# Six-axis robot arm for training cells and light handling

**Who needs it and why**
- Technical schools and small workshops that teach robot programming, load machines and stack parts.
- They want a full-size industrial arm on the floor, with its controls in a separate cabinet.

**Market**
- 600 a year.
- A middle-priced product: cost counts, but wear and accuracy count as much.

**Work**
- Payload 10 kg. Its centre lies up to 100 mm in front of the tool's mounting face and 50 mm off the last axis.
- Reach 1,500 mm, from the base axis to the tool's mounting face.
- Speed: at least 150°/s on the three large axes and 220°/s on the three wrist axes.
- Base swing at least 300° in total.
- Repeatability ±0.1 mm.

**Installation**
- Fixed base within 400 mm wide and 450 mm deep, without the cabinet's plugs.
- Four M16 floor anchors on a 250 mm square, already set in the cells.
- Mass up to 175 kg.
- Supply from the cabinet: 220 V, 5 kW. Cables must unplug at the arm.
- Indoors, in dry dust: IP50.

**Tools**
- Mounting face to ISO 9409-1-50-4-M6.

**Safety and upkeep**
- With the power off, the arm holds its pose under full load and still knows its position when switched on again.
- If control is lost, the three large axes must not run on past their travel.
- Routine upkeep must not mean taking joints apart.

## Design

**What 10 kg at full stretch asks for**

The shoulder decides the arm. I assume 20 kg for the lower arm, 24 for the elbow, 13 for the forearm and 3.5 for the wrist, with centres 0.32, 0.65, 1.0 and 1.33 m from the shoulder. The payload's centre is at 1.53 m. Together that is 55 kg m × 9.81, about 540 N m, before anything accelerates. The elbow needs about 165 N m. The wrist's bending axis needs 10 × 9.81 × 0.225 = 22 N m for the payload, and the last axis 10 × 9.81 × 0.05 = 5 N m.

**Dividing the reach**

The shoulder stands 170 mm in front of the base axis and 490 mm up. The lower arm is 630 mm long. The forearm's line runs 140 mm above the elbow axis, and the wrist centre lies 665 mm along it. The two links are nearly equal (630 and √(140² + 665²) = 680), so the arm folds close to its base. The wrist centre reaches 170 + 1,309 = 1,479 mm; that the elbow stops 3° short of straight costs less than 1 mm. The mounting face is 125 mm further out, at 1,604 mm.

**Where the elbow's motor goes**

A bar linkage could leave the elbow's motor at the shoulder. Motor and reducer weigh about 11 kg, so carrying them at the elbow costs 11.4 × 9.81 × 0.63 = 70 N m. The 540 N m includes this, and a 600 N m shoulder drive still holds it. The linkage would add bars and bearings with play, so the motor rides on the elbow. A spring balancer is left out for the same reason.

**One-sided lower arm**

A forked lower arm would need a second shoulder bearing where the motor sits. I hang a single arm on the left of the turret, seen from the front, with its motor on the right. The reducer's angular contact bearings are rated for 2,000 N m of tilting, and the base drive can put at most 1,200 N m sideways into the arm.

**Six drives**

Motor torque × ratio × efficiency (0.8 cycloidal, 0.7 strain wave), capped at the reducer's rating:

- J1, base: 6.4 × 94 × 0.8 = 480 N m
- J2, shoulder: 6.4 × 121 × 0.8, capped at 600 N m, for 540
- J3, elbow: 4 × 81 × 0.8, capped at 245 N m, for 165
- J4, forearm roll: 1.27 × 74.8 × 0.7 = 66 N m, for about 25
- J5, wrist bend: 0.64 × 80 × 0.7, capped at 34 N m, for about 24
- J6, tool: 0.32 × 50 × 0.7 = 11 N m, for 5

The large axes get cycloidal reducers, which bear peaks of 2.5 times their rating. The wrist gets strain wave units, which are light and, on J4 and J5, hollow. The J1 main bearings are rated for 1,760 N m of tilting. At its 1,500 N m peak the shoulder accelerates the stretched arm, of about 55 kg m², upward at 960 / 55 = 17 rad/s². Weight and acceleration act 170 mm in front of the base axis and add (692 + 55 × 17) × 0.17 = 280 N m. With the 1,500 that is slightly too much. Upright, the arm pushes sideways instead, 225 mm above these bearings, and at 1,500 / 55 = 27 rad/s² they would bear 1,500 + 55 × 27 × 0.225 + 692 × 0.17 = 1,950 N m. The controller, which isn't in the model, must therefore work this load out in every pose and cap the shoulder's torque to keep it below 1,760: at about 1,480 N m with the arm stretched, and 1,340 with it upright.

**Keeping the middle of J1 free**

Twelve leads and two earth wires must climb through the base axis. A coaxial motor would block them. The J1 motor therefore stands 105 mm to the side and drives a hollow reducer through a 27-tooth pinion and a 78-tooth gear. The cable sleeve through the reducer has a 38 mm bore. Two clips 296 mm apart hold the harness, so it twists only between them. A lead 12 mm off centre needs about 2 mm more length at 165°, and an 18 mm bow supplies it.

The gear pair costs some play. Each gear is cut 0.04 mm thin, which gives 0.08 / 78 / 32.54 × 1,604 = 0.05 mm at the mounting face.

**A wrist with its motors inside**

Concentric shafts from the elbow would keep the wrist light, at the price of bevel gears and their play. The J6 motor weighs only 0.65 kg, so it stands inside the wrist body and drives its reducer directly. The J5 motor lies across the fork and drives by a 1:1 belt. J4 has a belt too, which leaves its centre open for the J5 and J6 leads. An eccentric pushes each motor plate until the belt is taut.

**Castings and smaller pieces**

At 600 a year, sand casting pays for its patterns and gives hollow, closed shapes; die-casting tools would not pay. The base doesn't move, so it is cast iron with 10 mm walls. Turret, lower arm, elbow, forearm and wrist are A356. At the same walls iron would weigh 2.7 times as much, and the shoulder has only 60 N m in hand. The lower arm is a box 90 mm deep; at the upper window 1,500 N m gives 1,500,000 × 68 / 8.3 million = 12 MPa, so stiffness and casting set its walls. Castings have 1.2° of draft and mostly 3 mm of stock on machined faces.

The sheet covers and the harness bracket are cut by laser; the elbow and wrist covers are cast. Sleeves, pulleys and the tool flange are turned. The pinion is case-hardened; the centre gear is hobbed from tempered bar, so no quench distorts it.

**Stops**

J1 and J2 meet steel posts 34 mm thick, sunk 40 mm into the castings, with polyurethane buffers. Peak torque plus weight on a J2 post is (1,500 + 540) / 0.097 = 21 kN. It acts 39.5 mm above the seat and gives about 215 MPa at its mouth, below the yield of C45. The seat's edge in the A356 bears 21,000 / 1,360 + 6 × 21,000 × 59.5 / 54,400 = 153 MPa, hardly below the 165 or so of T6; it needs more depth. J3 has two short stops with rubber rings, one for each end of its travel.

**Assembly and service**

The turret gets its J1 reducer on the bench, is lowered on the base and is screwed from inside it. Shoulder drive, lower arm and elbow follow. The forearm is built complete with its wrist and then joined to the elbow. The harness is then drawn down into the base, guided by way of a hand hole in the turret's tower, and its contacts click into two connectors at the rear. The battery for the encoders' turn counters has its own box outside, so it is changed without opening the base and with the cabinet on. The stop button on the cabinet's pendant is pressed first, and the pendant kept at hand: the button takes the torque off the drives, and the brakes hold the arm above whoever kneels there. Grease plugs on J1 to J3 are reached from outside or behind a cap.

**Check against the brief**

- **Payload:** static torque met on every axis, by estimated masses; J2 is the tightest, at 540 of 600 N m. Cycle times, and the tilting load on the wrist reducers' bearings, are to be tested.
- **Reach:** met, 1,604 mm for 1,500. With the tool pointing straight down it is 1,479 mm.
- **Speed:** met by gearing: 190, 173 and 223°/s on the large axes for 150, and 250, 270 and 336°/s on the wrist for 220. J2, J4 and J5 then run at 3,500, 3,100 and 3,600 rpm, above their rated 3,000, which is allowed only for the length of a move.
- **Base swing:** met, 330° for 300°.
- **Repeatability:** to be tested; J1's gear play alone can take 0.05 mm.
- **Base size and anchors:** met, 322 mm wide and about 391 mm deep over the battery box, for 400 × 450.
- **Mass:** met, 150 kg by estimate, for 175.
- **Supply:** 220 V met, and the cables unplug at the two rear connectors. The motors' ratings add up to 5.9 kW, so they can't all run at rated power on 5 kW; the cabinet must limit their sum, and the working cycle is to be tested with that.
- **IP50:** to be tested.
- **Tool face:** met, to the standard: four M6 on a 50 mm circle, 31.5 mm recess, 6 mm dowel.
- **Holding the pose:** met. Brake × ratio gives 12 × 121 = 1,450 N m on J2 for 540, 648 on J3 for 165, 112 on J4 for 25, 120 on J5 for 24 and 17 on J6 for 5. The position is kept while the battery lasts; its life at 6 × 0.05 = 0.3 mA is to be worked out and tested.
- **Overrun:** stops are fitted on all three large axes, but a full-speed crash bends a J1 or J2 post: at J2, 55 × 3.02² / 2 = 250 J over 8 mm of buffer adds at least 31 kN to the 21. That stays open: both need thicker posts and buffers, J2 also deeper seats, J3's stops a sum of their own, and all a crash test.
- **Upkeep:** met for the battery and the grease of J1 to J3. J4 to J6 have no grease plugs; whether their filling lasts is to be asked of the makers. A new J4 belt means drawing the J5 and J6 leads back out of the J4 sleeve, as they run through the belt's loop.
- **Cost:** not costed. Wear isn't shown either: reducer, gear and belt lives are to be worked out.

Three more weak spots remain. The shoulder's full peak would overload the J1 bearings with the arm stretched or upright, and only the controller's cap prevents it; the J2 brake's 1,450 N m isn't capped, so J1 needs stronger bearings or its maker's word on such peaks. J4, J5 and J6 have no hard stops and rely on the controller; they need stops or safety-rated limits. In some poses the forearm or tool can meet the turret before J3 reaches its stop, so the controller must limit J3 against J2 and J5, by a safety-rated function too.

design.py (build123d, millimetres) builds the pieces and their assembly, and ends with product, the parts list, where each made piece names the folder of its shop programs. Its other words: bodies: what moves as one, the first standing still; joins: how the copies of a body hold; joints: a tree, each at 0 in the pose drawn; couples: gears, screws, belts and cables; cables: drawn only; order: each copy with the way it comes from, and how far; show: about six seconds of the product at work; stands: false if it is held, hung or bolted down; mounted: what a wall, door or bench holds; yearly: how many are made in a year; spec: the ratings, loads, sizes and flows of such a product; drives: what moves each axis; tools: tool points with their payload; unit: two parts of one bought reducer or screw. Part 1 of 5:

FILE: design.py
"""Six-axis industrial robot arm: 10 kg payload, 1.5 m reach, 150 kg."""

import functools
import math
from collections import namedtuple

from build123d import *


# ---------------------------------------------------------------- axes
SHOULDER_OFFSET = 170  # J1 to J2, forward
SHOULDER_HEIGHT = 490  # floor to J2
ARM_LENGTH = 630  # J2 to J3
ELBOW_RISE = 140  # J3 to the forearm's line
FOREARM_LENGTH = 665  # J3 to the wrist centre
FLANGE_REACH = 125  # wrist centre to the tool flange
TURRET_HEIGHT = 282  # floor to the turret's underside

TURRET = Pos(0, 0, TURRET_HEIGHT)
ARM = Pos(0, -SHOULDER_OFFSET, SHOULDER_HEIGHT)
ELBOW = ARM * Pos(0, 0, ARM_LENGTH + ELBOW_RISE)
WRIST = ELBOW * Pos(0, -FOREARM_LENGTH, 0)

# ---------------------------------------------------------------- shop standards
DRAFT = math.tan(math.radians(1.2))
STOCK = 3  # on cast faces that are machined
LEAD = 0.5  # lead-in of seats and spigots
EDGE_BREAK, CAST_EDGE_BREAK = 0.3, 0.5  # of cut edges that a hand meets; sheet pieces are tumbled
PLAY = 0.04  # comes off a spigot, twice over on those above 100
BLEND = 5  # inside corners of castings
SHEET = 3.04  # 11 gauge
TOOLING_HOLE = 6.6  # by which a casting is screwed to its fixture
THREAD_PITCH = {3: 0.5, 4: 0.7, 5: 0.8, 6: 1, 8: 1.25, 10: 1.5, 12: 1.75}
TAP_DRILL = {3: 2.5, 4: 3.3, 5: 4.2, 6: 5, 8: 6.8, 10: 8.5, 12: 10.2}
CLEARANCE = {3: 3.4, 4: 4.5, 5: 5.5, 6: 6.6, 8: 9, 10: 11, 12: 13.5}
HEAD = {3: (5.5, 2.5), 4: (7, 3), 5: (8.5, 4), 6: (10, 5), 8: (13, 6), 10: (16, 8), 12: (18, 10)}  # ISO 4762: diameter, key
COUNTERBORE = {3: 6.5, 4: 8, 5: 10, 6: 11, 8: 15, 10: 18}
WAYS = {"+X": (1, 0, 0), "-X": (-1, 0, 0), "+Y": (0, 1, 0), "-Y": (0, -1, 0), "+Z": (0, 0, 1), "-Z": (0, 0, -1)}
ON_BASE = (Align.CENTER, Align.CENTER, Align.MIN)
HANGING = (Align.CENTER, Align.CENTER, Align.MAX)

# Screws are class 12.9, and all go in with medium-strength thread lock.
# places: the mouths of the tapped holes, z toward the heads; past: more thread, in a through hole; washer: bore, outside, thickness
Screws = namedtuple("Screws", "places size length grip past washer", defaults=[0, (0, 0, 0)])
PLAIN_5, SMALL_10, SMALL_12, TOOTHED_4, TOOTHED_5, COPPER_6 = (5.3, 10, 1), (10.5, 18, 1.6), (13, 20, 2), (4.3, 8, 0.5), (5.3, 10, 0.6), (6.2, 10, 1)
Seat = namedtuple("Seat", "place d depth lead", defaults=[0])  # a round, flat-bottomed cut


def at(point, way):
    """A frame at the point whose z looks the given way."""
    return Plane(origin=point, x_dir=(0, 1, 0) if way[1] == "X" else (1, 0, 0), z_dir=WAYS[way]).location


def ring(place, circle, count, start=0):
    return [place * Rot(0, 0, start + 360 * k / count) * Pos(circle / 2, 0, 0) for k in range(count)]


def grid(place, xs, ys):
    return [place * Pos(x, y, 0) for y in ys for x in xs]


def up(place, height):
    return place * Pos(0, 0, height)


def flipped(place):
    return place * Rot(180, 0, 0)


def oblong(x0, y0, x1, y1, r):
    """The four corner discs of a rounded rectangle."""
    return [(x0 + r, y0 + r, r), (x1 - r, y0 + r, r), (x1 - r, y1 - r, r), (x0 + r, y1 - r, r)]


def leaning(radius, angle):
    """Forward (-y) and up, for an angle measured forward from upright."""
    return -radius * math.sin(math.radians(angle)), radius * math.cos(math.radians(angle))


# ---------------------------------------------------------------- bought drives
# Servo motors: the flange's face on z = 0, the shaft along +z; stator, brake and encoder end at those lengths behind it.
Motor = namedtuple("Motor", "frame flange pilot spigot circle screw shaft reach key stator brake encoder rotor")
KEY_6, KEY_5, KEY_3 = (6, 28, 3.5, 2.8), (5, 20, 3, 2.3), (3, 16, 1.8, 1.4)  # DIN 6885 A: width, length, depth in shaft and hub
MOTOR_130 = Motor(130, 14, 110, 5, 145, 8, 22, 55, KEY_6, 126, 178, 205, 68)
MOTOR_110 = Motor(110, 12, 95, 5, 130, 8, 19, 45, KEY_6, 114, 163, 190, 56)
MOTOR_400W = Motor(60, 7, 50, 3, 70, 5, 14, 30, KEY_5, 76, 108, 135, 32)
MOTOR_200W = Motor(60, 7, 50, 3, 70, 5, 14, 30, KEY_5, 54, 86, 112, 32)
MOTOR_100W = Motor(40, 5, 30, 2.5, 46, 4, 8, 25, KEY_3, 40, 57, 96, 21)
SHAFT_SHOULDER = 6  # of the two large frames
Plug = namedtuple("Plug", "thread nut body rise outlet")
LARGE_PLUG, SMALL_PLUG, LOW_POWER_PLUG, LOW_PLUG = Plug(27, 36, 32, 62, 40), Plug(20, 28, 26, 42, 30), Plug(23, 30, 27, 27, 32), Plug(20, 28, 26, 25, 30)
SOCKET_THREAD, SIDE_SOCKET, END_SOCKET, END_SOCKET_PITCH = 10, 16, 3, 42
# Straight plugs of the small motors: power and encoder have different threads, so that neither goes into the other's socket.
Straight = namedtuple("Straight", "d length thread pitch deep socket")
WRIST_POWER_PLUG, MINI_PLUG = Straight(18, 26, 15, 1, 5, 18), Straight(11.5, 26, 9, 0.5, 5, 13)
STRAIGHT_PLUGS, MINI_SOCKET, MINI_SOCKET_PITCH = (WRIST_POWER_PLUG, MINI_PLUG), 3, 20
FLYING_LEAD, FLYING_PITCH, COUPLER_LENGTH, COUPLER_HEAD = 7, 8, 32, 10  # the J6 motor's leads end in couplers

# Two-stage cycloidal reducers of J2 and J3: the case's flange seats on z = 0, the carrier's face looks up.
Cycloid = namedtuple("Cycloid", "d flange circle count nose_d nose spigot back out_d out out_circle out_count ratio")
J2_GEAR = Cycloid(200, 25, 182, 16, 160, 49, 156, 16, 140, 54, 104, 8, 121)
J3_GEAR = Cycloid(145, 20, 131, 16, 118, 21, 116, 34, 104, 26, 64, 6, 81)
OUT_PILOT = 3  # depth of a carrier in its link
INPUT_HUB, INPUT_TIP = 35, 21  # input gears
J2_INPUT, J3_INPUT = (62, 100), (90, 124)  # ends of hub and teeth from the motor's face
LIP_SEAL = (INPUT_HUB, 52, 7)
ORING = 2.5
ORING_GROOVE = (3.3, 1.95)  # width, depth

# Hollow cycloidal reducer of J1: the case's flange seats under the turret on z = 0.
J1_CASE_D, J1_CASE_T, J1_CASE_CIRCLE = 250, 46, 226
J1_SPIGOT, J1_SPIGOT_T = 200, 9
J1_CARRIER_D, J1_CARRIER_T, J1_CARRIER_CIRCLE = 170, 54, 130
J1_RATIO = 32.54
J1_BEARING, J1_BEARING_FLOAT = (60, 78, 10, 28), 0.5  # bore, outside, width, balls; room over the outer ring
J1_SEAL = (45, 62, 8)
J1_SEAL_LEAD = (2, 5.5)  # the sleeve's cone of 20 degrees, to ISO 6194: on the radius, and long
J1_SUMP, J1_GREASE_CIRCLE, J1_GREASE_WAY = (96, 6), 88, 8  # recess under the carrier, and the ways down to it
GEAR_MODULE, CENTRE_TEETH, PINION_TEETH, BACKLASH = 2, 78, 27, 0.04  # the backlash comes off each gear
GEAR_Z, GEAR_WIDTH, GEAR_HUB_D, GEAR_HUB_T, GEAR_CIRCLE = 20, 20, 66, 4, 80
PINION_FACE, PINION_OVERHANG, PINION_WASHER = 22, 0.5, (32, 5)
J1_MOTOR_X = GEAR_MODULE * (CENTRE_TEETH + PINION_TEETH) / 2

# Strain wave reducers.
J4_FLANGE_D, J4_FLANGE_T, J4_CIRCLE = 170, 12, 150  # size 40, driven from the side of its hub: the flange turns with the forearm
J4_BODY, J4_NOSE, J4_HUB_D, J4_HUB, J4_HUB_CIRCLE = 132, 12, 116, 49, 92
J4_INPUT_D, J4_INPUT_CIRCLE, J4_INPUT_PILOT, J4_BORE, J4_RATIO = 62, 54, 44, 40, 50
J5_FLANGE_D, J5_FLANGE_T, J5_CIRCLE, J5_BODY, J5_DEPTH = 90, 8, 84, 74, 25.5  # size 20
J5_OUT_D, J5_OUT, J5_OUT_CIRCLE = 62, 13, 46
J5_INPUT_D, J5_INPUT, J5_INPUT_CIRCLE, J5_SHAFT, J5_BORE, J5_RATIO = 34, 31.5, 27.5, 26, 21, 80
J6_BODY, J6_LENGTH, J6_RATIO = 63, 32, 50  # size 17
J6_PILOT, J6_CIRCLE, J6_OUT_D, J6_OUT, J6_OUT_PILOT, J6_OUT_CIRCLE = 46, 56, 56, 35, 24, 46
J6_SPIGOT_T, J6_PILOT_DEPTH, J6_O_RING = 2.5, 3, 33  # an O-ring on each side of the adapter plate keeps the grease in
J6_CAM, J6_CAM_HUB, J6_CAM_WEB = (30, 3.3, 17.8), 20, 3  # wave generator: diameter and both ends of its cam
J5_BEARING, J5_BEARING_FLOAT = (50, 65, 7, 32), 1.5  # bore, outside, width, balls; room behind the outer ring
BEARING_SEAL_SUNK, BEARING_SEAL_T = 0.3, 0.6  # the J5 bearing lies open to the fork's gap, and has a seal on each side

# Belts of J4 and J5: round teeth, 5 mm pitch.
BELT_PITCH, BELT_TEETH, BELT_WIDTH, BELT_BACK, BELT_LAND = 5, 85, 9, 1.17, 0.57
BELT_TOOTH = [(0.58, 1.94), (1.07, 1.61), (1.44, 0.97), (1.8, 0)]  # half a tooth: along the belt, below the land
GROOVE_R, GROOVE_DEPTH, GROOVE_TIP, GROOVE_MOUTH = 1.6, 2.2, 0.5, 2.15  # HTD 5M: radii of bottom and tips, middle to a tip's centre
MOTOR_TEETH, J4_TEETH, J5_TEETH = 30, 44, 30
PULLEY_START, PULLEY_HUB, PULLEY_FLANGE, PULLEY_FACE = 9, 7, 1.5, 11  # on the motor's shaft
BELT_PLANE = PULLEY_START + PULLEY_HUB + PULLEY_FLANGE + PULLEY_FACE / 2
J4_PULLEY_PILOT = 3
J5_PULLEY_WEB, J5_PULLEY_RECESS = 6, 36  # the screws' heads lie in the recess
PLATE_SIZE, PLATE_T, PLATE_SLOTS, PLATE_TRAVEL = (64, 88), 8, (20, 38), 5  # motor plates
ECCENTRIC_D, ECCENTRIC_THROW, ECCENTRIC_HEX, ECCENTRIC_SIDE = 14, 1.5, (13, 4), 36  # pushes a motor plate until its belt is taut
ECCENTRIC_REACH = PLATE_SIZE[0] / 2 + ECCENTRIC_D + 2


def pitch_radius(teeth):
    return teeth * BELT_PITCH / (2 * math.pi)


def centre_distance(teeth):
    """From a driven pulley to its motor, with the belt taut."""
    straight = BELT_PITCH * (BELT_TEETH - (teeth + MOTOR_TEETH) / 2)
    return (straight + math.sqrt(straight**2 - 8 * (pitch_radius(teeth) - pitch_radius(MOTOR_TEETH)) ** 2)) / 4


# ---------------------------------------------------------------- fittings
CONDUIT_D = 30
FITTING_D, FITTING_LENGTH = 44, 40
FITTING_THREAD, FITTING_TAIL, FITTING_BORE, CONDUIT_WINDOW = 40, 10, 23, 58
CONDUIT_PLATE, CONDUIT_HOLES = 88, 35
SADDLE_WIDTH, SADDLE_T, SADDLE_RISE, SADDLE_HOLES, SADDLE_END = 14, 1.5, 15.5, (-24, 24), 31
BUSH_HOLE, BUSH_WALL, BUSH_WAYS = 36, 6.5, ((6, 9), (-7, 6))  # ways: place and bore for the power and the encoder lead
SQUEEZE = 0.4  # of a rubber bush, plug or ring on its seat
EARTH_LUG_T, EARTH_BOSS, EARTH_SPOT = 1, 14, 18
STOP_D, STOP_BORE, STOP_RING, STOP_SCREW, SHORT_STOP = 25, 12.5, 14, 12, 16  # J3 stops: a rubber ring over a screw's head and its steel sleeve
# J1 and J2 stops: a steel post sunk into the casting, with a polyurethane buffer on its neck; the screw only keeps it in.
POST_D, BUFFER_D, BUFFER_LENGTH, LONG_STOP = 34, 40, 20, 48
POST_SUNK, POST_NECK, POST_SCREW, POST_HEAD_ROOM = 40, 24, 8, 12
Clip = namedtuple("Clip", "d width screw")  # rubber-lined P-clips
HARNESS_CLIP, LEAD_CLIP, CLIP_WALL, CLIP_TAB = Clip(30, 15, 6), Clip(13, 12, 5), 2.3, 1.6
# One dowel clocks each link on its reducer. Those of J1 to J4 stand in the reducer, and in a radial slot that leaves the centring to the pilot.
DOWEL, LARGE_DOWEL, DOWEL_OUT, DOWEL_TRAVEL = (4, 12), (6, 12), 4, 2
# Those of J5 and J6 are pressed into the link, so that no press bears on the crossed rollers; a diamond end takes the place of the slot.
DOWEL_SUNK, DIAMOND_LAND, DIAMOND_WAIST, DIAMOND_PRESS, DIAMOND_PLAY = 7.5, 1.2, 3.2, 0.02, 0.02
GREASE_PLUG = (10, 1, 8)  # DIN 906 M10x1: thread, pitch, length
ZERO_PLATE, ZERO_PLATE_T, ZERO_TICKS = (12, 25), 0.91, 11
TICK_PITCH, TICK_WIDTH, TICK_DEPTH, TICK_LENGTH = 1.8, 0.15, 0.3, 6
ZERO_NOTCH = 1.2
POINTER, WITNESS = (46, 8), (2, 1.5)  # read against the scales of J1 and J2; the dot that is read against that of J6


def post_seats(places):
    return [Seat(place, POST_D, POST_SUNK, LEAD) for place in places]


def post_screws(seats, height, length):
    """For posts that stand so high above their seats' mouths."""
    return Screws([up(seat.place, -POST_SUNK) for seat in seats], POST_SCREW, length, POST_SUNK + height - POST_HEAD_ROOM)


def clip_axis(clip):
    """How far the clip's middle lies beside its screw, and above its seat."""
    rise = clip.d / 2 + CLIP_WALL
    return math.ceil(rise + HEAD[clip.screw][0] / 2), rise


def clip_seat(clip, middle, way, turn):
    """Where the screw goes in, for a clip round that point."""
    aside, rise = clip_axis(clip)
    return at(middle, way) * Rot(0, 0, turn) * Pos(aside, 0, -rise)


def eccentric_screw(seat, side):
    """Beside the inner edge of a motor plate that lies on that seat."""
    return Screws([seat * Pos(-(PLATE_SIZE[0] + ECCENTRIC_D) / 2, side * (ECCENTRIC_SIDE + ECCENTRIC_THROW), 0) * Rot(0, 0, -90 * side)], 5, 20, PLATE_T + ECCENTRIC_HEX[1])


def earth_stud(place):
    return Screws([place], 4, 6, EARTH_LUG_T, washer=TOOTHED_4)


# ---------------------------------------------------------------- base, from the floor under J1
FOOT, FOOT_T, ANCHOR_PITCH, ANCHOR_HOLE, ANCHOR_SPOT = 322, 25, 250, 18, 32
BASE_LOW_R, BASE_TOP_R, BASE_TOP = 158, 133, 226
BASE_WALL, BASE_DECK, BASE_BOSS_R = 10, 20, 95
PANEL_Y, PANEL_W, PANEL_TOP, PANEL_WINDOW = 186, 190, 178, (158, 34, 158)  # connector housing
PANEL_Z = (PANEL_WINDOW[1] + PANEL_WINDOW[2]) / 2
PANEL_SIZE, PANEL_T = (186, 150), 4.76
J1_STOP_AT, J1_STOP_PAD, J1_STOP_Z = (15, 152), (-45, 105, 45, 178), 229
CARRIER_Z = TURRET_HEIGHT - J1_CARRIER_T
BASE_FACE_Z = CARRIER_Z + 4
SLEEVE_FLANGE_T, J1_SLEEVE_CIRCLE, J4_SLEEVE_CIRCLE = 6, 66, 60
J1_SLEEVE_FLANGE, J1_SLEEVE_BORE = 76, 38
BASE_CARRIER_SEAT = Seat(at((0, 0, BASE_FACE_Z), "+Z"), J1_CARRIER_D, BASE_FACE_Z - CARRIER_Z, LEAD)
BASE_SLEEVE_SEAT = Seat(at((0, 0, CARRIER_Z), "+Z"), J1_SLEEVE_FLANGE, SLEEVE_FLANGE_T, LEAD)
BASE_O_RINGS = [(up(BASE_SLEEVE_SEAT.place, -SLEEVE_FLANGE_T), 50), (BASE_SLEEVE_SEAT.place, 100)]  # face and bore, under sleeve and carrier
BASE_CORE_HOLE = 44
ANCHORS = grid(at((0, 0, FOOT_T), "+Z"), (-ANCHOR_PITCH / 2, ANCHOR_PITCH / 2), (-ANCHOR_PITCH / 2, ANCHOR_PITCH / 2))
ANCHOR_SPOT_DEPTH = 1.5
FOOT_DOWELS, FOOT_DOWEL = grid(at((0, 0, 0), "-Z"), (-113, 113), (-148, 148)), 8
LIFTING_THREADS, LIFTING_SPOT = Screws(grid(at((0, 0, 0), "-Z"), (-146, 146), (-100, 100)), 10, FOOT_T, 0), 26  # for four eye bolts DIN 580 M10, 230 kg each
LIFTING_SEATS = [flipped(up(place, -FOOT_T)) for place in LIFTING_THREADS.places]
BASE_TOOLING_HOLES = ring(at((0, 0, BASE_FACE_Z + STOCK), "+Z"), 156, 3, 20)
J1_CARRIER_SCREWS = Screws(ring(at((0, 0, CARRIER_Z), "-Z"), J1_CARRIER_CIRCLE, 9), 10, 40, 20)
J1_SLEEVE_SCREWS = Screws(ring(at((0, 0, CARRIER_Z - SLEEVE_FLANGE_T), "+Z"), J1_SLEEVE_CIRCLE, 4, 45), 4, 12, SLEEVE_FLANGE_T)
J1_PIN = ring(at((0, 0, CARRIER_Z), "+Z"), J1_CARRIER_CIRCLE, 1, 180)[0]
J1_STOP_SEATS = post_seats([at((*J1_STOP_AT, J1_STOP_Z), "+Z")])
J1_STOP_SCREW = post_screws(J1_STOP_SEATS, BUFFER_LENGTH, 60)
# The grease of J1 goes in at the gear chamber, down through the reducer and out through the deck.
DRAIN, DRAIN_Z, DRAIN_R, DRAIN_PORT_D = Rot(0, 0, 60), 215, 134.4, 6
DRAIN_PORT = DRAIN * at((J1_GREASE_CIRCLE / 2, 0, CARRIER_Z), "+Z")
BASE_GREASE = [(DRAIN * at((DRAIN_R, 0, DRAIN_Z), "+X"), DRAIN_R - J1_GREASE_CIRCLE / 2 + DRAIN_PORT_D / 2)]
# The harness is clamped under and over the sleeve, and twists only between the two clips.
BASE_CLIP_Z, BRACKET_SIZE, BRACKET_BEND, BRACKET_HOLES = 80, (64, 28, 138), 3.5, ((-20, 20), [20])  # width, foot and leg
BASE_CLIP = clip_seat(HARNESS_CLIP, (0, 0, BASE_CLIP_Z), "+Y", 0)
BRACKET = at((0, BASE_CLIP.position.Y, BASE_TOP - BASE_DECK), "-Z")
BRACKET_SCREWS = Screws(grid(BRACKET, *BRACKET_HOLES), 5, 12, SHEET)
BASE_CLIP_SCREW = Screws([up(BASE_CLIP, -SHEET)], HARNESS_CLIP.screw, 12, SHEET + CLIP_TAB)
BASE_EARTH = earth_stud(at((-45, 10, BASE_TOP - BASE_DECK - 2), "-Z") * Rot(0, 0, 90))
PANEL = at((0, PANEL_Y, PANEL_Z), "+Y")
PANEL_HOLES = ((-87, 87), (-60, 0, 60))
PANEL_SCREWS = Screws(grid(PANEL, *PANEL_HOLES), 5, 12, PANEL_T, washer=TOOTHED_5)
Housing = namedtuple("Housing", "x cut holes flange body")  # of a heavy-duty connector
HOUSINGS, CONNECTOR_DEPTH = (Housing(-54, (35, 112), (16, 65), 140, 120), Housing(-4, (35, 86), (16, 51.5), 113, 93)), 18  # sizes 24B and 16B
PANEL_OUTSIDE = up(PANEL, PANEL_T)
CONNECTOR_SCREWS = Screws([p for h in HOUSINGS for p in grid(PANEL_OUTSIDE * Pos(h.x, 0, 0), *[(-v, v) for v in h.holes])], 4, 8, 4)
# The battery has a box of its own on the outside of the plate: the cell is changed without opening the base.
BATTERY_BAY = PANEL_OUTSIDE * Pos(50, 0, 0)
BOARD_SIZE, BOARD_T, BOARD_HOLES, STANDOFF = (48, 80), 1.6, ((-19, 19), (-35, 35)), 10
BOARD = up(BATTERY_BAY, STANDOFF)
BOARD_PLUG, HOLDER_X, HOLDER_PEGS, PEG_HOLE = (-12, 0), 11, (6, 23.25), 2.6
BATTERY_COVER_SIZE, BATTERY_COVER_T, BATTERY_POST, BATTERY_POST_Y = (58, 114, 36.3), 1.52, 35, 47
BATTERY_COVER = flipped(up(BATTERY_BAY, BATTERY_POST + BATTERY_COVER_T))
STANDOFFS, BATTERY_POSTS = grid(BATTERY_BAY, *BOARD_HOLES), grid(BATTERY_BAY, [0], (-BATTERY_POST_Y, BATTERY_POST_Y))
GROMMET, GROMMET_HOLE, GROMMET_BORE = BATTERY_BAY * Pos(BOARD_PLUG[0], BATTERY_POST_Y, 0), 8, 4
BOARD_SCREWS = Screws(grid(BOARD, *BOARD_HOLES), 3, 6, BOARD_T)
STANDOFF_SCREWS = Screws([flipped(place) for place in STANDOFFS + BATTERY_POSTS], 3, 8, PANEL_T)
BATTERY_COVER_SCREWS = Screws([up(place, BATTERY_POST) for place in BATTERY_POSTS], 3, 6, BATTERY_COVER_T)

# ---------------------------------------------------------------- turret, from its underside on J1
J2_Y, J2_Z = -SHOULDER_OFFSET, SHOULDER_HEIGHT - TURRET_HEIGHT
DISC_R, DISC_T = J1_CASE_D / 2, 34
DOME_R, DOME_TOP, CHAMBER_R, CHAMBER_TOP = 97, 58, 85, 44
J1_MOTOR_Z = GEAR_Z + MOTOR_130.reach
J1_PAD_HALF, J1_PAD_T, PINION_BOX_HALF, PINION_POCKET = 68, 22, 44, (64, 68)
UPRIGHT_R, UPRIGHT_LEFT, UPRIGHT_RIGHT = 105, -70, -2
J2_STOP_R, J2_STOP_ANGLES = 128, (142.5, -117.5)  # met 1.5 degrees past the ends of the range
J2_STOPS = [(J2_Y + y, J2_Z + z) for y, z in (leaning(J2_STOP_R, a) for a in J2_STOP_ANGLES)]
UPRIGHT = [(J2_Y, J2_Z, UPRIGHT_R), (*J2_STOPS[0], 30), (-147, -12, 16), (-125, 8, -6), (-60, 27, 12), (-60, J2_Z, 12)]
UPRIGHT_POCKET, UPRIGHT_WEB = [(-200, 117, 10), (-200, 90, 10), (-150, 52, 10), (-118, 52, 10), (-90, 84, 10), (-90, 117, 10)], -38
TOWER, TOWER_RIGHT = (-56, 40, 70, 247), 28  # y and z of its corners
TOWER_WALL, TOWER_FLOOR, TOWER_HOLE = 8, 72, 40
HATCH, HATCH_WINDOW, HATCH_SIZE, HATCH_HOLES = at((-17, TOWER[2] + 4, 110), "+Y"), (70, 64), (84, 92), ((-28, 28), (-40, 40))  # hand hole of the tower
TOWER_CLIP_Z = 94
DOG = (-30, -166, -132, -46)  # left, front, back, bottom; meets the J1 stop 1.5 degrees past the ends of the range
CLAMPING_TAB = (30, 14)  # length and thickness: cast on the dog for the vise, and milled off last
J2_CHAMBER = (120, -22)  # diameter, floor
J1_UNIT = at((0, 0, 0), "+Z")
UNDERSIDE = at((0, 0, 0), "-Z")
TURRET_BORES = [  # from below: case, bearing, its shoulder, lip seal, cable way
    Seat(UNDERSIDE, J1_SPIGOT, J1_SPIGOT_T + 1, 1),
    Seat(up(UNDERSIDE, -CHAMBER_TOP), J1_BEARING[1], J1_BEARING[2] + J1_BEARING_FLOAT, LEAD),
    Seat(up(UNDERSIDE, -CHAMBER_TOP - J1_BEARING[2]), J1_BEARING[1] - 5, 2),
    Seat(up(UNDERSIDE, -CHAMBER_TOP - J1_BEARING[2] - 2), J1_SEAL[1], J1_SEAL[2], LEAD),
    Seat(up(UNDERSIDE, -CHAMBER_TOP - J1_BEARING[2] - 2 - J1_SEAL[2]), J1_SEAL[0] + 3, 10),
]
J1_SEAL_TOP = CHAMBER_TOP + J1_BEARING[2] + 2 + J1_SEAL[2]
J1_MOTOR_FACE = at((J1_MOTOR_X, 0, J1_MOTOR_Z), "+Z")
J1_MOTOR_BORES = [
    Seat(J1_MOTOR_FACE, MOTOR_130.pilot + 2 * ORING_GROOVE[0], ORING_GROOVE[1]),
    Seat(J1_MOTOR_FACE, MOTOR_130.pilot, MOTOR_130.spigot + 1),
    Seat(J1_MOTOR_FACE, *PINION_POCKET),
]
J2_UNIT = at((UPRIGHT_LEFT, J2_Y, J2_Z), "-X")
J2_CASE_SEAT = Seat(J2_UNIT, J2_GEAR.spigot, J2_GEAR.back + 2, 1)
J2_MOTOR_FACE = at((UPRIGHT_RIGHT, J2_Y, J2_Z), "+X")


def motor_bores(face, motor):
    """The motor's pilot, and behind it the lip seal's seat and its shoulder."""
    floor = up(face, -motor.spigot - 1)
    return [Seat(face, motor.pilot, motor.spigot + 1, LEAD), Seat(floor, LIP_SEAL[1], LIP_SEAL[2] + 1, LEAD), Seat(floor, LIP_SEAL[0] + 7, 20)]


J2_MOTOR_BORES = motor_bores(J2_MOTOR_FACE, MOTOR_130)
J1_CASE_SCREWS = Screws(ring(UNDERSIDE, J1_CASE_CIRCLE, 8, 22.5), 10, 55, 35)
J1_MOTOR_SCREWS = Screws(ring(J1_MOTOR_FACE, MOTOR_130.circle, 4, 45), 8, 30, MOTOR_130.flange)
J2_CASE_SCREWS = Screws(ring(J2_UNIT, J2_GEAR.circle, J2_GEAR.count, 11.25), 8, 40, J2_GEAR.flange)
J2_MOTOR_SCREWS = Screws(ring(J2_MOTOR_FACE, MOTOR_130.circle, 4, 45), 8, 30, MOTOR_130.flange)
J2_STOP_SEATS = post_seats([at((UPRIGHT_LEFT, y, z), "-X") for y, z in J2_STOPS])
J2_STOP_SCREWS = post_screws(J2_STOP_SEATS, LONG_STOP, 90)
HATCH_SCREWS = Screws(grid(HATCH, *HATCH_HOLES), 4, 10, SHEET)
TOWER_CLIP_SCREW = Screws([clip_seat(HARNESS_CLIP, (0, 0, TOWER_CLIP_Z), "+Y", 180)], HARNESS_CLIP.screw, 12, CLIP_TAB)
TURRET_OUTLET = at((UPRIGHT_LEFT, 10, 128), "-X")
TURRET_OUTLET_SCREWS = Screws(grid(TURRET_OUTLET, *[(-CONDUIT_HOLES, CONDUIT_HOLES)] * 2), 5, 12, SHEET, 3, TOOTHED_5)
TURRET_EARTH = earth_stud(up(TURRET_OUTLET, -86) * Rot(0, 0, 180))  # on the far wall of the tower
TURRET_BUSHES = [at((-6, 8, TOWER[3] - 1.5), "+Z") * Rot(0, 0, -90), at((-14, TOWER[2] - 1.5, 190), "+Y")]
GEAR_SCREWS = Screws(ring(up(J1_UNIT, GEAR_Z), GEAR_CIRCLE, 6), 6, 20, 12)
TURRET_GREASE = [  # inlets of J1 and J2, mouth and depth; J2 and J3 let out through their carriers, behind the arm's caps
    (at((0, DISC_R, 22), "+Y"), 44),
    (Pos(-34, J2_Y, J2_Z) * Rot(-55, 0, 0) * Pos(0, 0, UPRIGHT_R - 0.7), 48),
]

# ---------------------------------------------------------------- lower arm, from J2
HUB_FACE = UPRIGHT_LEFT - J2_GEAR.out + OUT_PILOT
HUB_R, HUB_CHAMFER, HUB_OUTER = 100, (-164, 80), -184  # chamfer: where it starts, and the radius that it leaves
HEAD_FACE, HEAD_R, HEAD_CHAMFER, HEAD_OUTER = -84, 72, (-107, 55), -133
ARM_LAND = -233
ARM_ROWS = [  # z, outer face, inner face, half width
    (0, -178, -126, 81),
    (142, ARM_LAND - STOCK, -131, 76),
    (200, ARM_LAND - STOCK, -143, 74),
    (415, ARM_LAND - STOCK, -143, 66),
    (432, ARM_LAND - STOCK, -133, 65),
    (512, -194, HEAD_FACE + STOCK, 62),
    (ARM_LENGTH, -130, HEAD_FACE + STOCK, 57),
]
ARM_CHAMFER = 11
ARM_ROOM = [(60, -193, -137, 70), (148, -221, -140, 68), (200, -221, -152, 66), (415, -221, -152, 58), (432, -221, -143, 57), (500, -189, -108, 54), (560, -157, -108, 52)]
ARM_WINDOWS = [oblong(-26, 185, 26, 255, 16), oblong(-26, 285, 26, 355, 16)]
LUG, LUG_FACE, LUG_BORE = (72, 70, 128), -101, 206  # J2 stop: half width, bottom as cast, radius of its top
J3_STOPS = ((104, 165), (94, -158.5))  # radius, angle
HUB_INSIDE, HEAD_INSIDE = at((HUB_FACE, 0, 0), "+X"), at((HEAD_FACE, 0, ARM_LENGTH), "+X")
HUB_OUTSIDE, HEAD_OUTSIDE = at((HUB_OUTER, 0, 0), "-X"), at((HEAD_OUTER, 0, ARM_LENGTH), "-X")
J2_OUT_SCREWS = Screws(ring(at((HUB_FACE - OUT_PILOT, 0, 0), "-X"), J2_GEAR.out_circle, J2_GEAR.out_count, 22.5), 12, 40, 21, washer=SMALL_12)
J3_OUT_SCREWS = Screws(ring(at((HEAD_FACE - OUT_PILOT, 0, ARM_LENGTH), "-X"), J3_GEAR.out_circle, J3_GEAR.out_count), 10, 35, 19, washer=SMALL_10)
J2_PIN, J3_PIN = [ring(up(face, -OUT_PILOT), gear.out_circle, 1, 90)[0] for face, gear in ((HUB_INSIDE, J2_GEAR), (HEAD_INSIDE, J3_GEAR))]
HUB_CAP, HEAD_CAP, CAP_SINK = (151, 138), (105, 95), 4  # diameter, screw circle
HUB_POCKET, HEAD_POCKET, HUB_CORE_HOLE = 126, 84, 36
ARM_PILOTS = [Seat(HUB_INSIDE, J2_GEAR.out_d, OUT_PILOT, LEAD), Seat(HEAD_INSIDE, J3_GEAR.out_d, OUT_PILOT, LEAD)]
CAP_RISE = 34  # the arm's flank above a cap
CAP_SEATS = [Seat(up(face, CAP_RISE), cap[0] + 1, CAP_RISE + CAP_SINK) for face, cap in ((HUB_OUTSIDE, HUB_CAP), (HEAD_OUTSIDE, HEAD_CAP))]
ARM_POCKETS = [
    Seat(up(HUB_OUTSIDE, -CAP_SINK), HUB_POCKET, HUB_FACE - HUB_OUTER - CAP_SINK - OUT_PILOT - J2_OUT_SCREWS.grip),
    Seat(up(HEAD_OUTSIDE, -CAP_SINK), HEAD_POCKET, HEAD_FACE - HEAD_OUTER - CAP_SINK - OUT_PILOT - J3_OUT_SCREWS.grip),
]
HUB_CAP_SCREWS = Screws(ring(up(HUB_OUTSIDE, -CAP_SINK), HUB_CAP[1], 4, 45), 4, 10, SHEET)
HEAD_CAP_SCREWS = Screws(ring(up(HEAD_OUTSIDE, -CAP_SINK), HEAD_CAP[1], 4, 45), 4, 10, SHEET)
J3_STOP_SCREWS = Screws([HEAD_INSIDE * Pos(*leaning(*stop), 0) for stop in J3_STOPS], STOP_SCREW, 20, SHORT_STOP - STOP_SCREW, 9)
ARM_COVER, ARM_COVER_SIZE, ARM_COVER_HOLES = at((ARM_LAND, 0, 286), "-X"), (96, 280), ((-39, 39), (-130, 0, 130))
ARM_COVER_SCREWS = Screws(grid(ARM_COVER, *ARM_COVER_HOLES), 5, 12, SHEET)
SADDLE_AT = (128, -92)
SADDLE_SCREWS = Screws(grid(ARM_COVER, SADDLE_HOLES, SADDLE_AT), 5, 12, SHEET + SADDLE_T)
CONDUIT_X = ARM_LAND - SHEET - SADDLE_RISE
TIE_MOUNT, TIE_MOUNT_SIZE, TIE_BOSS = at((ARM_LAND, 0, 450), "-X"), (15, 22, 7), 24
TIE_MOUNT_SCREW = Screws([TIE_MOUNT], 4, 10, 2)

# ---------------------------------------------------------------- elbow, from the forearm's line above J3
DRUM_R, DRUM_FRONT, DRUM_BACK = 94, -127, 90
DRUM_WALL, DRUM_FLOOR, DRUM_RECESS = 7, -66, 164
BELT_BOX, BELT_BOX_FRONT = (169, -78, 62), -92  # right, bottom, top
BELT_BOX_CORNER, BELT_BOX_BLEND = 16, 24
PAD_HALF, PAD_TOP, PAD_GAP, PADS = 28, 103, 98, ((-116, -82), (46, 80))
DRUM_STEP = (-52, 96, 20)  # beside the pads: left, top, half length
J3_BOSS_R, J3_BOSS_RIGHT, J3_PAD_HALF, J3_MOTOR_X = 90, 8, 58, 56
J3_CASE_X = HEAD_FACE - OUT_PILOT + J3_GEAR.out
SHELF, SHELF_FRONT, SHELF_BORE = (-80, 30 - ELBOW_RISE, -44, -40), 114, 152  # J3 stop: x and z of its corners
J3_CHAMBER = ((128, -2), (84, 34))  # diameter and end of each step
J4_FLANGE_Y = -142
J4_SEAT_Y, J4_WALL = J4_FLANGE_Y + J4_HUB, 12
J4_BELT_Y, J4_MOTOR_DROP = -62, 8
J4_BELT_ANGLE = math.degrees(math.asin(J4_MOTOR_DROP / centre_distance(J4_TEETH)))
J4_MOTOR_X = centre_distance(J4_TEETH) * math.cos(math.radians(J4_BELT_ANGLE))
LEDGE_HALF, LEDGE_INNER, LEDGE_OUTER = 26, 32, 46  # seats of the motor plate
J4_UNIT = at((0, J4_FLANGE_Y, 0), "+Y")
J4_PULLEY_SEAT = at((0, J4_BELT_Y - PULLEY_FACE / 2, 0), "+Y")
J4_MOTOR = at((J4_MOTOR_X, J4_BELT_Y + BELT_PLANE, -J4_MOTOR_DROP), "-Y")
J3_UNIT = at((J3_CASE_X, 0, -ELBOW_RISE), "-X")
J3_CASE_SEAT = Seat(J3_UNIT, J3_GEAR.spigot, J3_GEAR.back + 2, 1)
J3_MOTOR_FACE = at((J3_MOTOR_X, 0, -ELBOW_RISE), "+X")
J3_MOTOR_BORES = motor_bores(J3_MOTOR_FACE, MOTOR_110)
J4_HUB_SEAT = Seat(at((0, J4_SEAT_Y - STOCK, 0), "-Y"), J4_HUB_D, STOCK, LEAD)
ELBOW_TOOLING_HOLES = [J4_HUB_SEAT.place * Pos(x, y, 0) for x in (-60, 60) for y in (-42, 42)]
J4_WALL_HOLE = J4_INPUT_D + 8
J4_FLOOR_D = J4_BODY + 3  # the recess's floor is machined where the reducer's housing turns over it
J4_HUB_SPOT = Seat(at((0, J4_SEAT_Y + J4_WALL + STOCK, 0), "+Y"), J4_HUB_CIRCLE + 14, STOCK)
J3_CASE_SCREWS = Screws(ring(J3_UNIT, J3_GEAR.circle, J3_GEAR.count, 11.25), 6, 25, 13)
J3_MOTOR_SCREWS = Screws(ring(J3_MOTOR_FACE, MOTOR_110.circle, 4, 45), 8, 25, MOTOR_110.flange)
J4_HUB_SCREWS = Screws(ring(up(J4_UNIT, J4_HUB), J4_HUB_CIRCLE, 12, 15), 6, 20, J4_WALL)
J4_PLATE_SEAT = flipped(up(J4_MOTOR, PLATE_T))
J4_PLATE_SCREWS = Screws(grid(J4_PLATE_SEAT, *[(-v, v) for v in PLATE_SLOTS]), 5, 16, PLATE_T, washer=PLAIN_5)
J4_ECCENTRIC_SCREW = eccentric_screw(J4_PLATE_SEAT, 1)
J4_MOTOR_SCREWS = Screws(ring(flipped(J4_MOTOR), MOTOR_400W.circle, 4, 45), 5, 14, MOTOR_400W.flange)
J4_PULLEY_SCREWS = Screws(ring(J4_PULLEY_SEAT, J4_INPUT_CIRCLE, 6), 4, 16, PULLEY_FACE)
J4_SLEEVE_SCREWS = Screws(ring(flipped(up(J4_UNIT, -J4_NOSE)), J4_SLEEVE_CIRCLE, 4, 45), 4, 12, SLEEVE_FLANGE_T)
J4_SLEEVE_FLANGE, J4_SLEEVE_D, J4_SLEEVE_BORE, J4_SLEEVE_LENGTH = 72, 37, 31, 108
ELBOW_OUTLET = at((-98, 16, 15), "-X")
ELBOW_OUTLET_SCREWS = Screws(grid(ELBOW_OUTLET, *[(-CONDUIT_HOLES, CONDUIT_HOLES)] * 2), 5, 12, SHEET, washer=TOOTHED_5)
ELBOW_EARTH = earth_stud(at((-63, -74, 0), "+Y") * Rot(0, 0, 90))
PAD_HOLES = Screws([at((x, sum(pad) / 2, PAD_TOP), "+Z") for pad in PADS for x in (-18, 18)], 6, 7, 0)  # for the user's equipment
BOX_HOLES = Screws([at((x, y, BELT_BOX[2]), "+Z") for x, y in ((92, 30), (97, -15), (102, -60))], 5, 7, 0)
BOX_BOSS_D, BOX_BOSS_DEPTH = 14, 13.5  # under the roof, to keep these holes blind
ELBOW_COVER = at((0, DRUM_BACK, 0), "+Y")
ELBOW_COVER_DEPTH, COVER_WALL, COVER_GRIP, COVER_BOSS_LENGTH = 24, 4, 4, 22
ELBOW_COVER_HOLES = [(158, 51), (158, -67), *[(85 * math.cos(math.radians(a)), 85 * math.sin(math.radians(a))) for a in (60, 120, 205, 270)]]
ELBOW_COVER_SCREWS = Screws([at((x, DRUM_BACK, z), "+Y") for x, z in ELBOW_COVER_HOLES], 4, 12, COVER_GRIP)
ELBOW_BUSH = at((122, 66, BELT_BOX[1] + 2.5), "-Z") * Rot(0, 0, 90)
ELBOW_GREASE = [(Pos(-14, 0, -ELBOW_RISE) * Rot(-100, 0, 0) * Pos(0, 0, J3_BOSS_R), 30)]  # inlet of J3

# ---------------------------------------------------------------- forearm, from the wrist centre
FOREARM_BACK = FOREARM_LENGTH + J4_FLANGE_Y
FOREARM_FLANGE_R, FOREARM_FLANGE_T = 81, 26
TUBE_R, TUBE_WALL = 48, 6
RIB_HALF, RIB_END = 15, 360
NOSE_R, FORK_HALF, FORK_BACK, FORK_HIGH = 54, 76, 245, 60
FORK_GAP, FORK_THROAT = 41, 97
TAPER_END, TAPER_HALF = 365, 31
COVER_OUTLINE = [(0, 0, NOSE_R), (FORK_BACK - 32, 30 - FORK_HIGH + 1, 30), (FORK_BACK - 32, FORK_HIGH - 31, 30)]
COVER_RIM, COVER_DEPTH, COVER_BEVEL, COVER_LAND = 3, 26, 24, 11
COVER_HOLES = [(-49.5, 0), *[(y, side * z) for y, z in ((12, 49.6), (85, 51), (190, 53.2)) for side in (1, -1)], (237.5, 0)]
CHEEK_FLOOR, CHEEK_SEAT = 50, 48
J5_MOTOR_X, J5_MOTOR_Y = 66, centre_distance(J5_TEETH)
MOTOR_WINDOW = oblong(FORK_THROAT + 7, -32, 180, 32, 4)
CHEEKS = [at((FORK_HALF, 0, 0), "+X"), at((-FORK_HALF, 0, 0), "+X") * Rot(180, 0, 0)]
J5_UNIT, STUB = [up(cheek, CHEEK_SEAT - FORK_HALF) for cheek in CHEEKS]
CHEEK_BORES = [[Seat(cheek, J5_FLANGE_D + 1, FORK_HALF - CHEEK_SEAT), Seat(seat, J5_BODY, 9, LEAD)] for cheek, seat in zip(CHEEKS, (J5_UNIT, STUB))]
FOREARM_SEAT = Seat(at((0, FOREARM_BACK, 0), "+Y"), J4_BODY, J4_NOSE + 1, LEAD)
J5_MOTOR = at((J5_MOTOR_X, J5_MOTOR_Y, 0), "+X")
J5_PULLEY_SEAT = up(J5_UNIT, J5_FLANGE_T + J5_INPUT)
J4_FLANGE_SCREWS = Screws(ring(FOREARM_SEAT.place, J4_CIRCLE, 12, 15), 6, 25, J4_FLANGE_T)
J4_PIN = ring(FOREARM_SEAT.place, J4_CIRCLE, 1)[0]
J5_FLANGE_SCREWS = Screws(ring(J5_UNIT, J5_CIRCLE, 12, 15), 3, 14, J5_FLANGE_T, 2)
STUB_FLANGE_T, STUB_BORE, STUB_JOURNAL = 7, 40, J5_BEARING[0] + 0.02  # m5
STUB_SCREWS = Screws(ring(STUB, J5_CIRCLE, 6, 15), 3, 12, STUB_FLANGE_T, 3)
J5_PLATE_SCREWS = Screws(grid(J5_MOTOR, *[(-v, v) for v in PLATE_SLOTS]), 5, 16, PLATE_T, 2, PLAIN_5)
J5_ECCENTRIC_SCREW = eccentric_screw(J5_MOTOR, -1)
J5_MOTOR_SCREWS = Screws(ring(flipped(J5_MOTOR), MOTOR_200W.circle, 4, 45), 5, 14, MOTOR_200W.flange)
J5_PULLEY_SCREWS = Screws(ring(J5_PULLEY_SEAT, J5_INPUT_CIRCLE, 6), 3, 10, J5_PULLEY_WEB)
COVER_SCREWS = Screws([cheek * Pos(y, z, 0) for cheek in CHEEKS for y, z in COVER_HOLES], 3, 10, COVER_RIM)
# One clip holds the four leads that come through J4; two more, in the left cheek, hold the couplers of J6.
FOREARM_CLIP, COUPLER_PAD_X, COUPLER_Y, COUPLER_Z = (-20, 226, 0), -57, 72, 26
COUPLER_X = COUPLER_PAD_X - clip_axis(LEAD_CLIP)[1]
LEAD_CLIP_SEATS = [clip_seat(LEAD_CLIP, FOREARM_CLIP, "-X", -90), *[clip_seat(LEAD_CLIP, (COUPLER_X, COUPLER_Y, side * COUPLER_Z), "-X", side * 90) for side in (-1, 1)]]
LEAD_CLIP_SCREWS = Screws(LEAD_CLIP_SEATS, LEAD_CLIP.screw, 10, CLIP_TAB)

# ---------------------------------------------------------------- wrist, from the wrist centre
WRIST_HALF, WRIST_DEEP, WRIST_TOP, WRIST_BOTTOM, WRIST_CORNER = 38, 50, 78, -57, 22
WRIST_ROOM = (25, 42, 66)  # half width, half depth, top; the roof feeds one side wall from the other
ADAPTER_T = 18
J5_OUT_X = CHEEK_SEAT - J5_OUT
J5_OUT_SCREWS = Screws(ring(at((J5_OUT_X, 0, 0), "-X"), J5_OUT_CIRCLE, 8, 22.5), 4, 14, 7.5)
J5_PIN = ring(at((J5_OUT_X, 0, 0), "+X"), J5_OUT_CIRCLE, 1)[0]
WRIST_OUT_SEAT = Seat(at((WRIST_HALF, 0, 0), "+X"), J5_OUT_D, WRIST_HALF - J5_OUT_X, LEAD)
WRIST_BORES = [  # from the left: bearing, and the driver's way through to the far wall
    Seat(at((-WRIST_HALF, 0, 0), "-X"), J5_BEARING[1], J5_BEARING[2] + J5_BEARING_FLOAT, LEAD),
    Seat(at((-WRIST_HALF, 0, 0), "-X"), J5_BEARING[1] - 5, WRIST_HALF + J5_OUT_X - J5_OUT_SCREWS.grip),
]
WRIST_FOOT = at((0, 0, WRIST_BOTTOM), "-Z")
J6_UNIT = up(WRIST_FOOT, ADAPTER_T)
TOOL_FLANGE = up(J6_UNIT, J6_OUT)
ADAPTER_HOLES, ADAPTER_DOWELS = ((-31, 31), (-42, 42)), ((31.5, 28), (31.5, -28))
DOWEL_HOLE, DOWEL_SLOT = [WRIST_FOOT * Pos(x, y, 0) * Rot(0, 0, 90) for x, y in ADAPTER_DOWELS]
DOWEL_DEPTH = DOWEL[1] / 2 + 2
ADAPTER_SCREWS = Screws(grid(WRIST_FOOT, *ADAPTER_HOLES), 5, 20, ADAPTER_T - 6)
J6_MOTOR_SCREWS = Screws(ring(flipped(WRIST_FOOT), MOTOR_100W.circle, 2, -45), 4, 12, MOTOR_100W.flange)
J6_CASE_SCREWS = Screws(ring(flipped(J6_UNIT), J6_CIRCLE, 8, 22.5), 3, 20, 14)
# ISO 9409-1-50-4-M6
FLANGE_D, FLANGE_CIRCLE, FLANGE_RECESS, FLANGE_DOWEL, FLANGE_DOWEL_ANGLE = 63, 50, (31.5, 6), (6, 12, 8), 45
FLANGE_T = FLANGE_REACH + WRIST_BOTTOM - ADAPTER_T - J6_OUT
TOOL_FLANGE_SCREWS = Screws(ring(TOOL_FLANGE, J6_OUT_CIRCLE, 8, 22.5), 4, 16, 10)
J6_PIN = flipped(ring(TOOL_FLANGE, J6_OUT_CIRCLE, 1, FLANGE_DOWEL_ANGLE + 180)[0])


# ================================================================ features
def tangents(discs, inset=0):
    """Each disc (x, y, r) of an anticlockwise outline, with the angles at which the outline meets and leaves it; r < 0 is a hollow."""
    discs = [(x, y, r - inset) for x, y, r in discs]
    normals = []
    for (x0, y0, r0), (x1, y1, r1) in zip(discs, discs[1:] + discs[:1]):
        normals.append(math.atan2(y1 - y0, x1 - x0) - math.acos((r0 - r1) / math.hypot(x1 - x0, y1 - y0)))
    return [(x, y, r, normals[k - 1], normals[k]) for k, (x, y, r) in enumerate(discs)]


def outline(discs, inset=0):
    """The face that a band drawn round the discs encloses."""
    if len(discs) == 1:
        x, y, r = discs[0]
        return Face(Wire.make_circle(r - inset, Plane.XY.shift_origin((x, y, 0))))
    arcs = []
    for x, y, r, a, b in tangents(discs, inset):
        turn = (b - a) % math.tau if r >= 0 else -((a - b) % math.tau)
        arcs.append([(x + r * math.cos(t), y + r * math.sin(t)) for t in (a, a + turn / 2, b)])
    edges = []
    for arc, following in zip(arcs, arcs[1:] + arcs[:1]):
        if math.dist(arc[0], arc[2]) > 1e-6:
            edges.append(Edge.make_three_point_arc(*arc))
        edges.append(Edge.make_line(arc[2], following[0]))
    return Face(Wire(edges))


def stepped(plane, discs, levels):
    """A solid through the outline at each (height, inset) above the plane."""
    return Solid.make_loft([(plane.offset(h) * outline(discs, inset)).outer_wire() for h, inset in levels], ruled=True)


def prism(plane, discs, low, high, inset=0):
    return Solid.extrude(plane.offset(low) * outline(discs, inset), plane.z_dir * (high - low))


def drafted(parting, discs, low, high, edge=0, inset=0):
    """A prism that narrows away from the parting plane; edge rounds the ends that don't lie in it."""
    solid = stepped(parting, discs, [(h, inset + DRAFT * abs(h)) for h in sorted({low, high} | ({0} if low < 0 < high else set()))])
    ends = [h for h in (low, high) if h and (low < 0 < high or abs(h) == max(abs(low), abs(high)))]
    rims = [e for h in ends for e in solid.edges() if all(abs(parting.to_local_coords(e @ t).Z - h) < 1e-4 for t in (0, 0.5, 1))]
    return solid.fillet(edge, rims) if edge else solid


def turned(profile, place=Location()):
    """A solid of revolution about the place's z, through (radius, z) corners."""
    return Solid.revolve(Face(Wire.make_polygon([(r, 0, z) for r, z in profile])), 360, Axis.Z).moved(place)


def barrel(place, d, low, high):
    return turned([(0, low), (d / 2, low), (d / 2, high), (0, high)], place)


def earth_boss(stud):
    return barrel(stud.places[0], EARTH_BOSS, -8, 2)


def earth_seat(stud):
    drill(stud.places, EARTH_SPOT, 0, STOCK)
    tap(stud)


def spigot(d):
    """The radius of what slides into a seat of that diameter."""
    return (d - PLAY * (2 if d > 100 else 1)) / 2


def blend(builder, radius=BLEND):
    """Rounds the seam where the last body joined the casting."""
    fillet(builder.edges(Select.NEW), radius)


def sink(*seats):
    """Cuts round seats, each with its lead-in."""
    for place, d, depth, lead in seats:
        mouth = [(d / 2, -lead), (d / 2 + lead, 0), (d / 2 + lead, 0.01)] if lead else [(d / 2, 0.01)]
        add(turned([(0, -depth), (d / 2, -depth), *mouth, (0, 0.01)], place), mode=Mode.SUBTRACT)


def skim(place, discs, height):
    """Machines a flat: takes away what stands above the place, within the outline."""
    add(prism(Plane(place), discs, 0, height), mode=Mode.SUBTRACT)


def drill(places, d, depth, above=0):
    add([barrel(place, d, -depth, above) for place in places], mode=Mode.SUBTRACT)


def thread_depth(screws):
    return math.ceil(screws.length - screws.grip + 2 * THREAD_PITCH[screws.size]) + screws.past


def drill_depth(screws):
    return thread_depth(screws) + math.ceil(2 * THREAD_PITCH[screws.size])


def tap(*patterns):
    """Tapped holes, with the tap drill's run-on."""
    for s in patterns:
        major, minor, full, deep = s.size / 2, TAP_DRILL[s.size] / 2, thread_depth(s), drill_depth(s)
        profile = [(0, 0.5), (0, -deep - 0.364 * minor), (minor, -deep), (minor, -full), (major, -full), (major, 0.5)]
        add([turned(profile, place) for place in s.places], mode=Mode.SUBTRACT)


def clear(screws, counterbore=0):
    """Clearance holes through what the screws clamp, counterbored so far above their heads' seats."""
    seats = [up(place, screws.grip) for place in screws.places]
    drill(seats, CLEARANCE[screws.size], screws.grip + 1, 1)
    if counterbore:
        drill(seats, COUNTERBORE[screws.size], 0, counterbore)


def within(frame, screws):
    """The same screws, seen from a piece that lies at that frame."""
    return screws._replace(places=[frame.inverse() * place for place in screws.places])


def grease_ways(ways):
    d, pitch, length = GREASE_PLUG
    for place, depth in ways:
        r = (d - pitch) / 2
        drill([place], d, length + 3 * pitch, 2)
        add(turned([(0, 0), (0, -depth - 0.6 * r), (r, -depth), (r, 0)], place), mode=Mode.SUBTRACT)


def dowel_slot(place, dowel, depth=DOWEL_OUT + 1):
    """A slot along the place's x."""
    add(prism(Plane(place), [(-DOWEL_TRAVEL / 2, 0, dowel[0] / 2), (DOWEL_TRAVEL / 2, 0, dowel[0] / 2)], -depth, 0), mode=Mode.SUBTRACT)


def dowel_hole(place, dowel):
    """In the reducer, over the link's slot."""
    drill([place], dowel[0], 0, dowel[1] - DOWEL_OUT)


def dowel_socket(place, dowel):
    """In the reducer, over a dowel that stands in the link."""
    drill([place], dowel[0], 0, dowel[1] - DOWEL_SUNK + 1)


def centred(size, r, x=0, y=0):
    return oblong(x - size[0] / 2, y - size[1] / 2, x + size[0] / 2, y + size[1] / 2, r)


def bush_holes(places):
    drill(places, BUSH_HOLE + 10, 0, 4)
    drill(places, BUSH_HOLE, 12)


# ================================================================ castings
BASE_PARTING = Plane.XY.offset(-STOCK)


@functools.cache
def base_blank():
    with BuildPart() as blank:
        add(drafted(BASE_PARTING, oblong(-FOOT / 2, -FOOT / 2, FOOT / 2, FOOT / 2, (FOOT - ANCHOR_PITCH) / 2), 0, FOOT_T + STOCK, 2))
        with BuildSketch(Plane.XZ) as cone:
            Polygon((0, FOOT_T), (BASE_LOW_R, FOOT_T), (BASE_TOP_R, BASE_TOP), (BASE_BOSS_R + 2, BASE_TOP), (BASE_BOSS_R, BASE_FACE_Z + STOCK), (0, BASE_FACE_Z + STOCK), align=None)
            fillet(cone.vertices().filter_by(lambda v: abs(v.X - BASE_TOP_R) < 0.1), 6)
            fillet(cone.vertices().filter_by(lambda v: abs(v.X - BASE_BOSS_R - 2) < 0.1), 3)
        revolve(axis=Axis.Z)
        add(drafted(BASE_PARTING, oblong(-PANEL_W / 2 - 4, 60, PANEL_W / 2 + 4, PANEL_Y + 5.5, 10), 0, PANEL_TOP + STOCK, 4))  # connector housing
        blend(blank)
        add(drafted(Plane.XY.offset(PANEL_TOP - 10), oblong(*J1_STOP_PAD, 12), 0, J1_STOP_Z + STOCK - PANEL_TOP + 10))
        blend(blank)
    return blank.part


@functools.cache
def base_room(past=0):
    ceiling, low = BASE_TOP - BASE_DECK, -STOCK - past
    half, sill, lintel = PANEL_WINDOW[0] / 2, *PANEL_WINDOW[1:]
    with BuildPart() as room:
        with BuildSketch(Plane.XZ) as cone:
            Polygon((0, low), (BASE_LOW_R - BASE_WALL, low), (BASE_LOW_R - BASE_WALL, FOOT_T), (BASE_TOP_R - BASE_WALL + 2, ceiling), (BASE_CORE_HOLE / 2, ceiling), (BASE_CORE_HOLE / 2, BASE_FACE_Z + STOCK + past), (0, BASE_FACE_Z + STOCK + past), align=None)
            fillet(cone.vertices().filter_by(lambda v: abs(v.X - BASE_TOP_R + BASE_WALL - 2) < 0.1), 10)
        revolve(axis=Axis.Z)
        add(prism(Plane.XZ, oblong(-half, sill, half, lintel, 8), -PANEL_Y - 8 - past, -60))
        add(earth_boss(BASE_EARTH), mode=Mode.SUBTRACT)
    return room.part


BASE_STOP_SKIM = (at((0, 0, J1_STOP_Z), "+Z"), oblong(J1_STOP_PAD[0] - 4, J1_STOP_PAD[1], J1_STOP_PAD[2] + 4, J1_STOP_PAD[3] + 4, 0), STOCK)


def make_base():
    with BuildPart() as base:
        add(base_blank())
        add(base_room(1), mode=Mode.SUBTRACT)
        split(bisect_by=Plane.XY)
        split(bisect_by=Plane.XY.offset(BASE_FACE_Z), keep=Keep.BOTTOM)
        split(bisect_by=Plane(PANEL), keep=Keep.BOTTOM)
        skim(*BASE_STOP_SKIM)
        sink(BASE_CARRIER_SEAT, BASE_SLEEVE_SEAT, *J1_STOP_SEATS)
        for face, bore in BASE_O_RINGS:
            with BuildSketch(face):
                Circle(bore / 2 + ORING_GROOVE[0])
                Circle(bore / 2, mode=Mode.SUBTRACT)
            extrude(amount=-ORING_GROOVE[1], mode=Mode.SUBTRACT)
        drill(ANCHORS, ANCHOR_HOLE, FOOT_T)
        drill(ANCHORS, ANCHOR_SPOT, ANCHOR_SPOT_DEPTH, 1)
        drill(LIFTING_SEATS, LIFTING_SPOT, ANCHOR_SPOT_DEPTH, 1)
        drill(FOOT_DOWELS, FOOT_DOWEL, FOOT_T)
        drill(BASE_TOOLING_HOLES, TOOLING_HOLE, 2 * BASE_DECK)
        clear(J1_CARRIER_SCREWS, 4)
        tap(J1_SLEEVE_SCREWS, J1_STOP_SCREW, PANEL_SCREWS, BRACKET_SCREWS, LIFTING_THREADS)
        dowel_slot(J1_PIN, LARGE_DOWEL)
        drill([DRAIN_PORT], DRAIN_PORT_D, CARRIER_Z - DRAIN_Z)
        grease_ways(BASE_GREASE)
        earth_seat(BASE_EARTH)
    return base.part
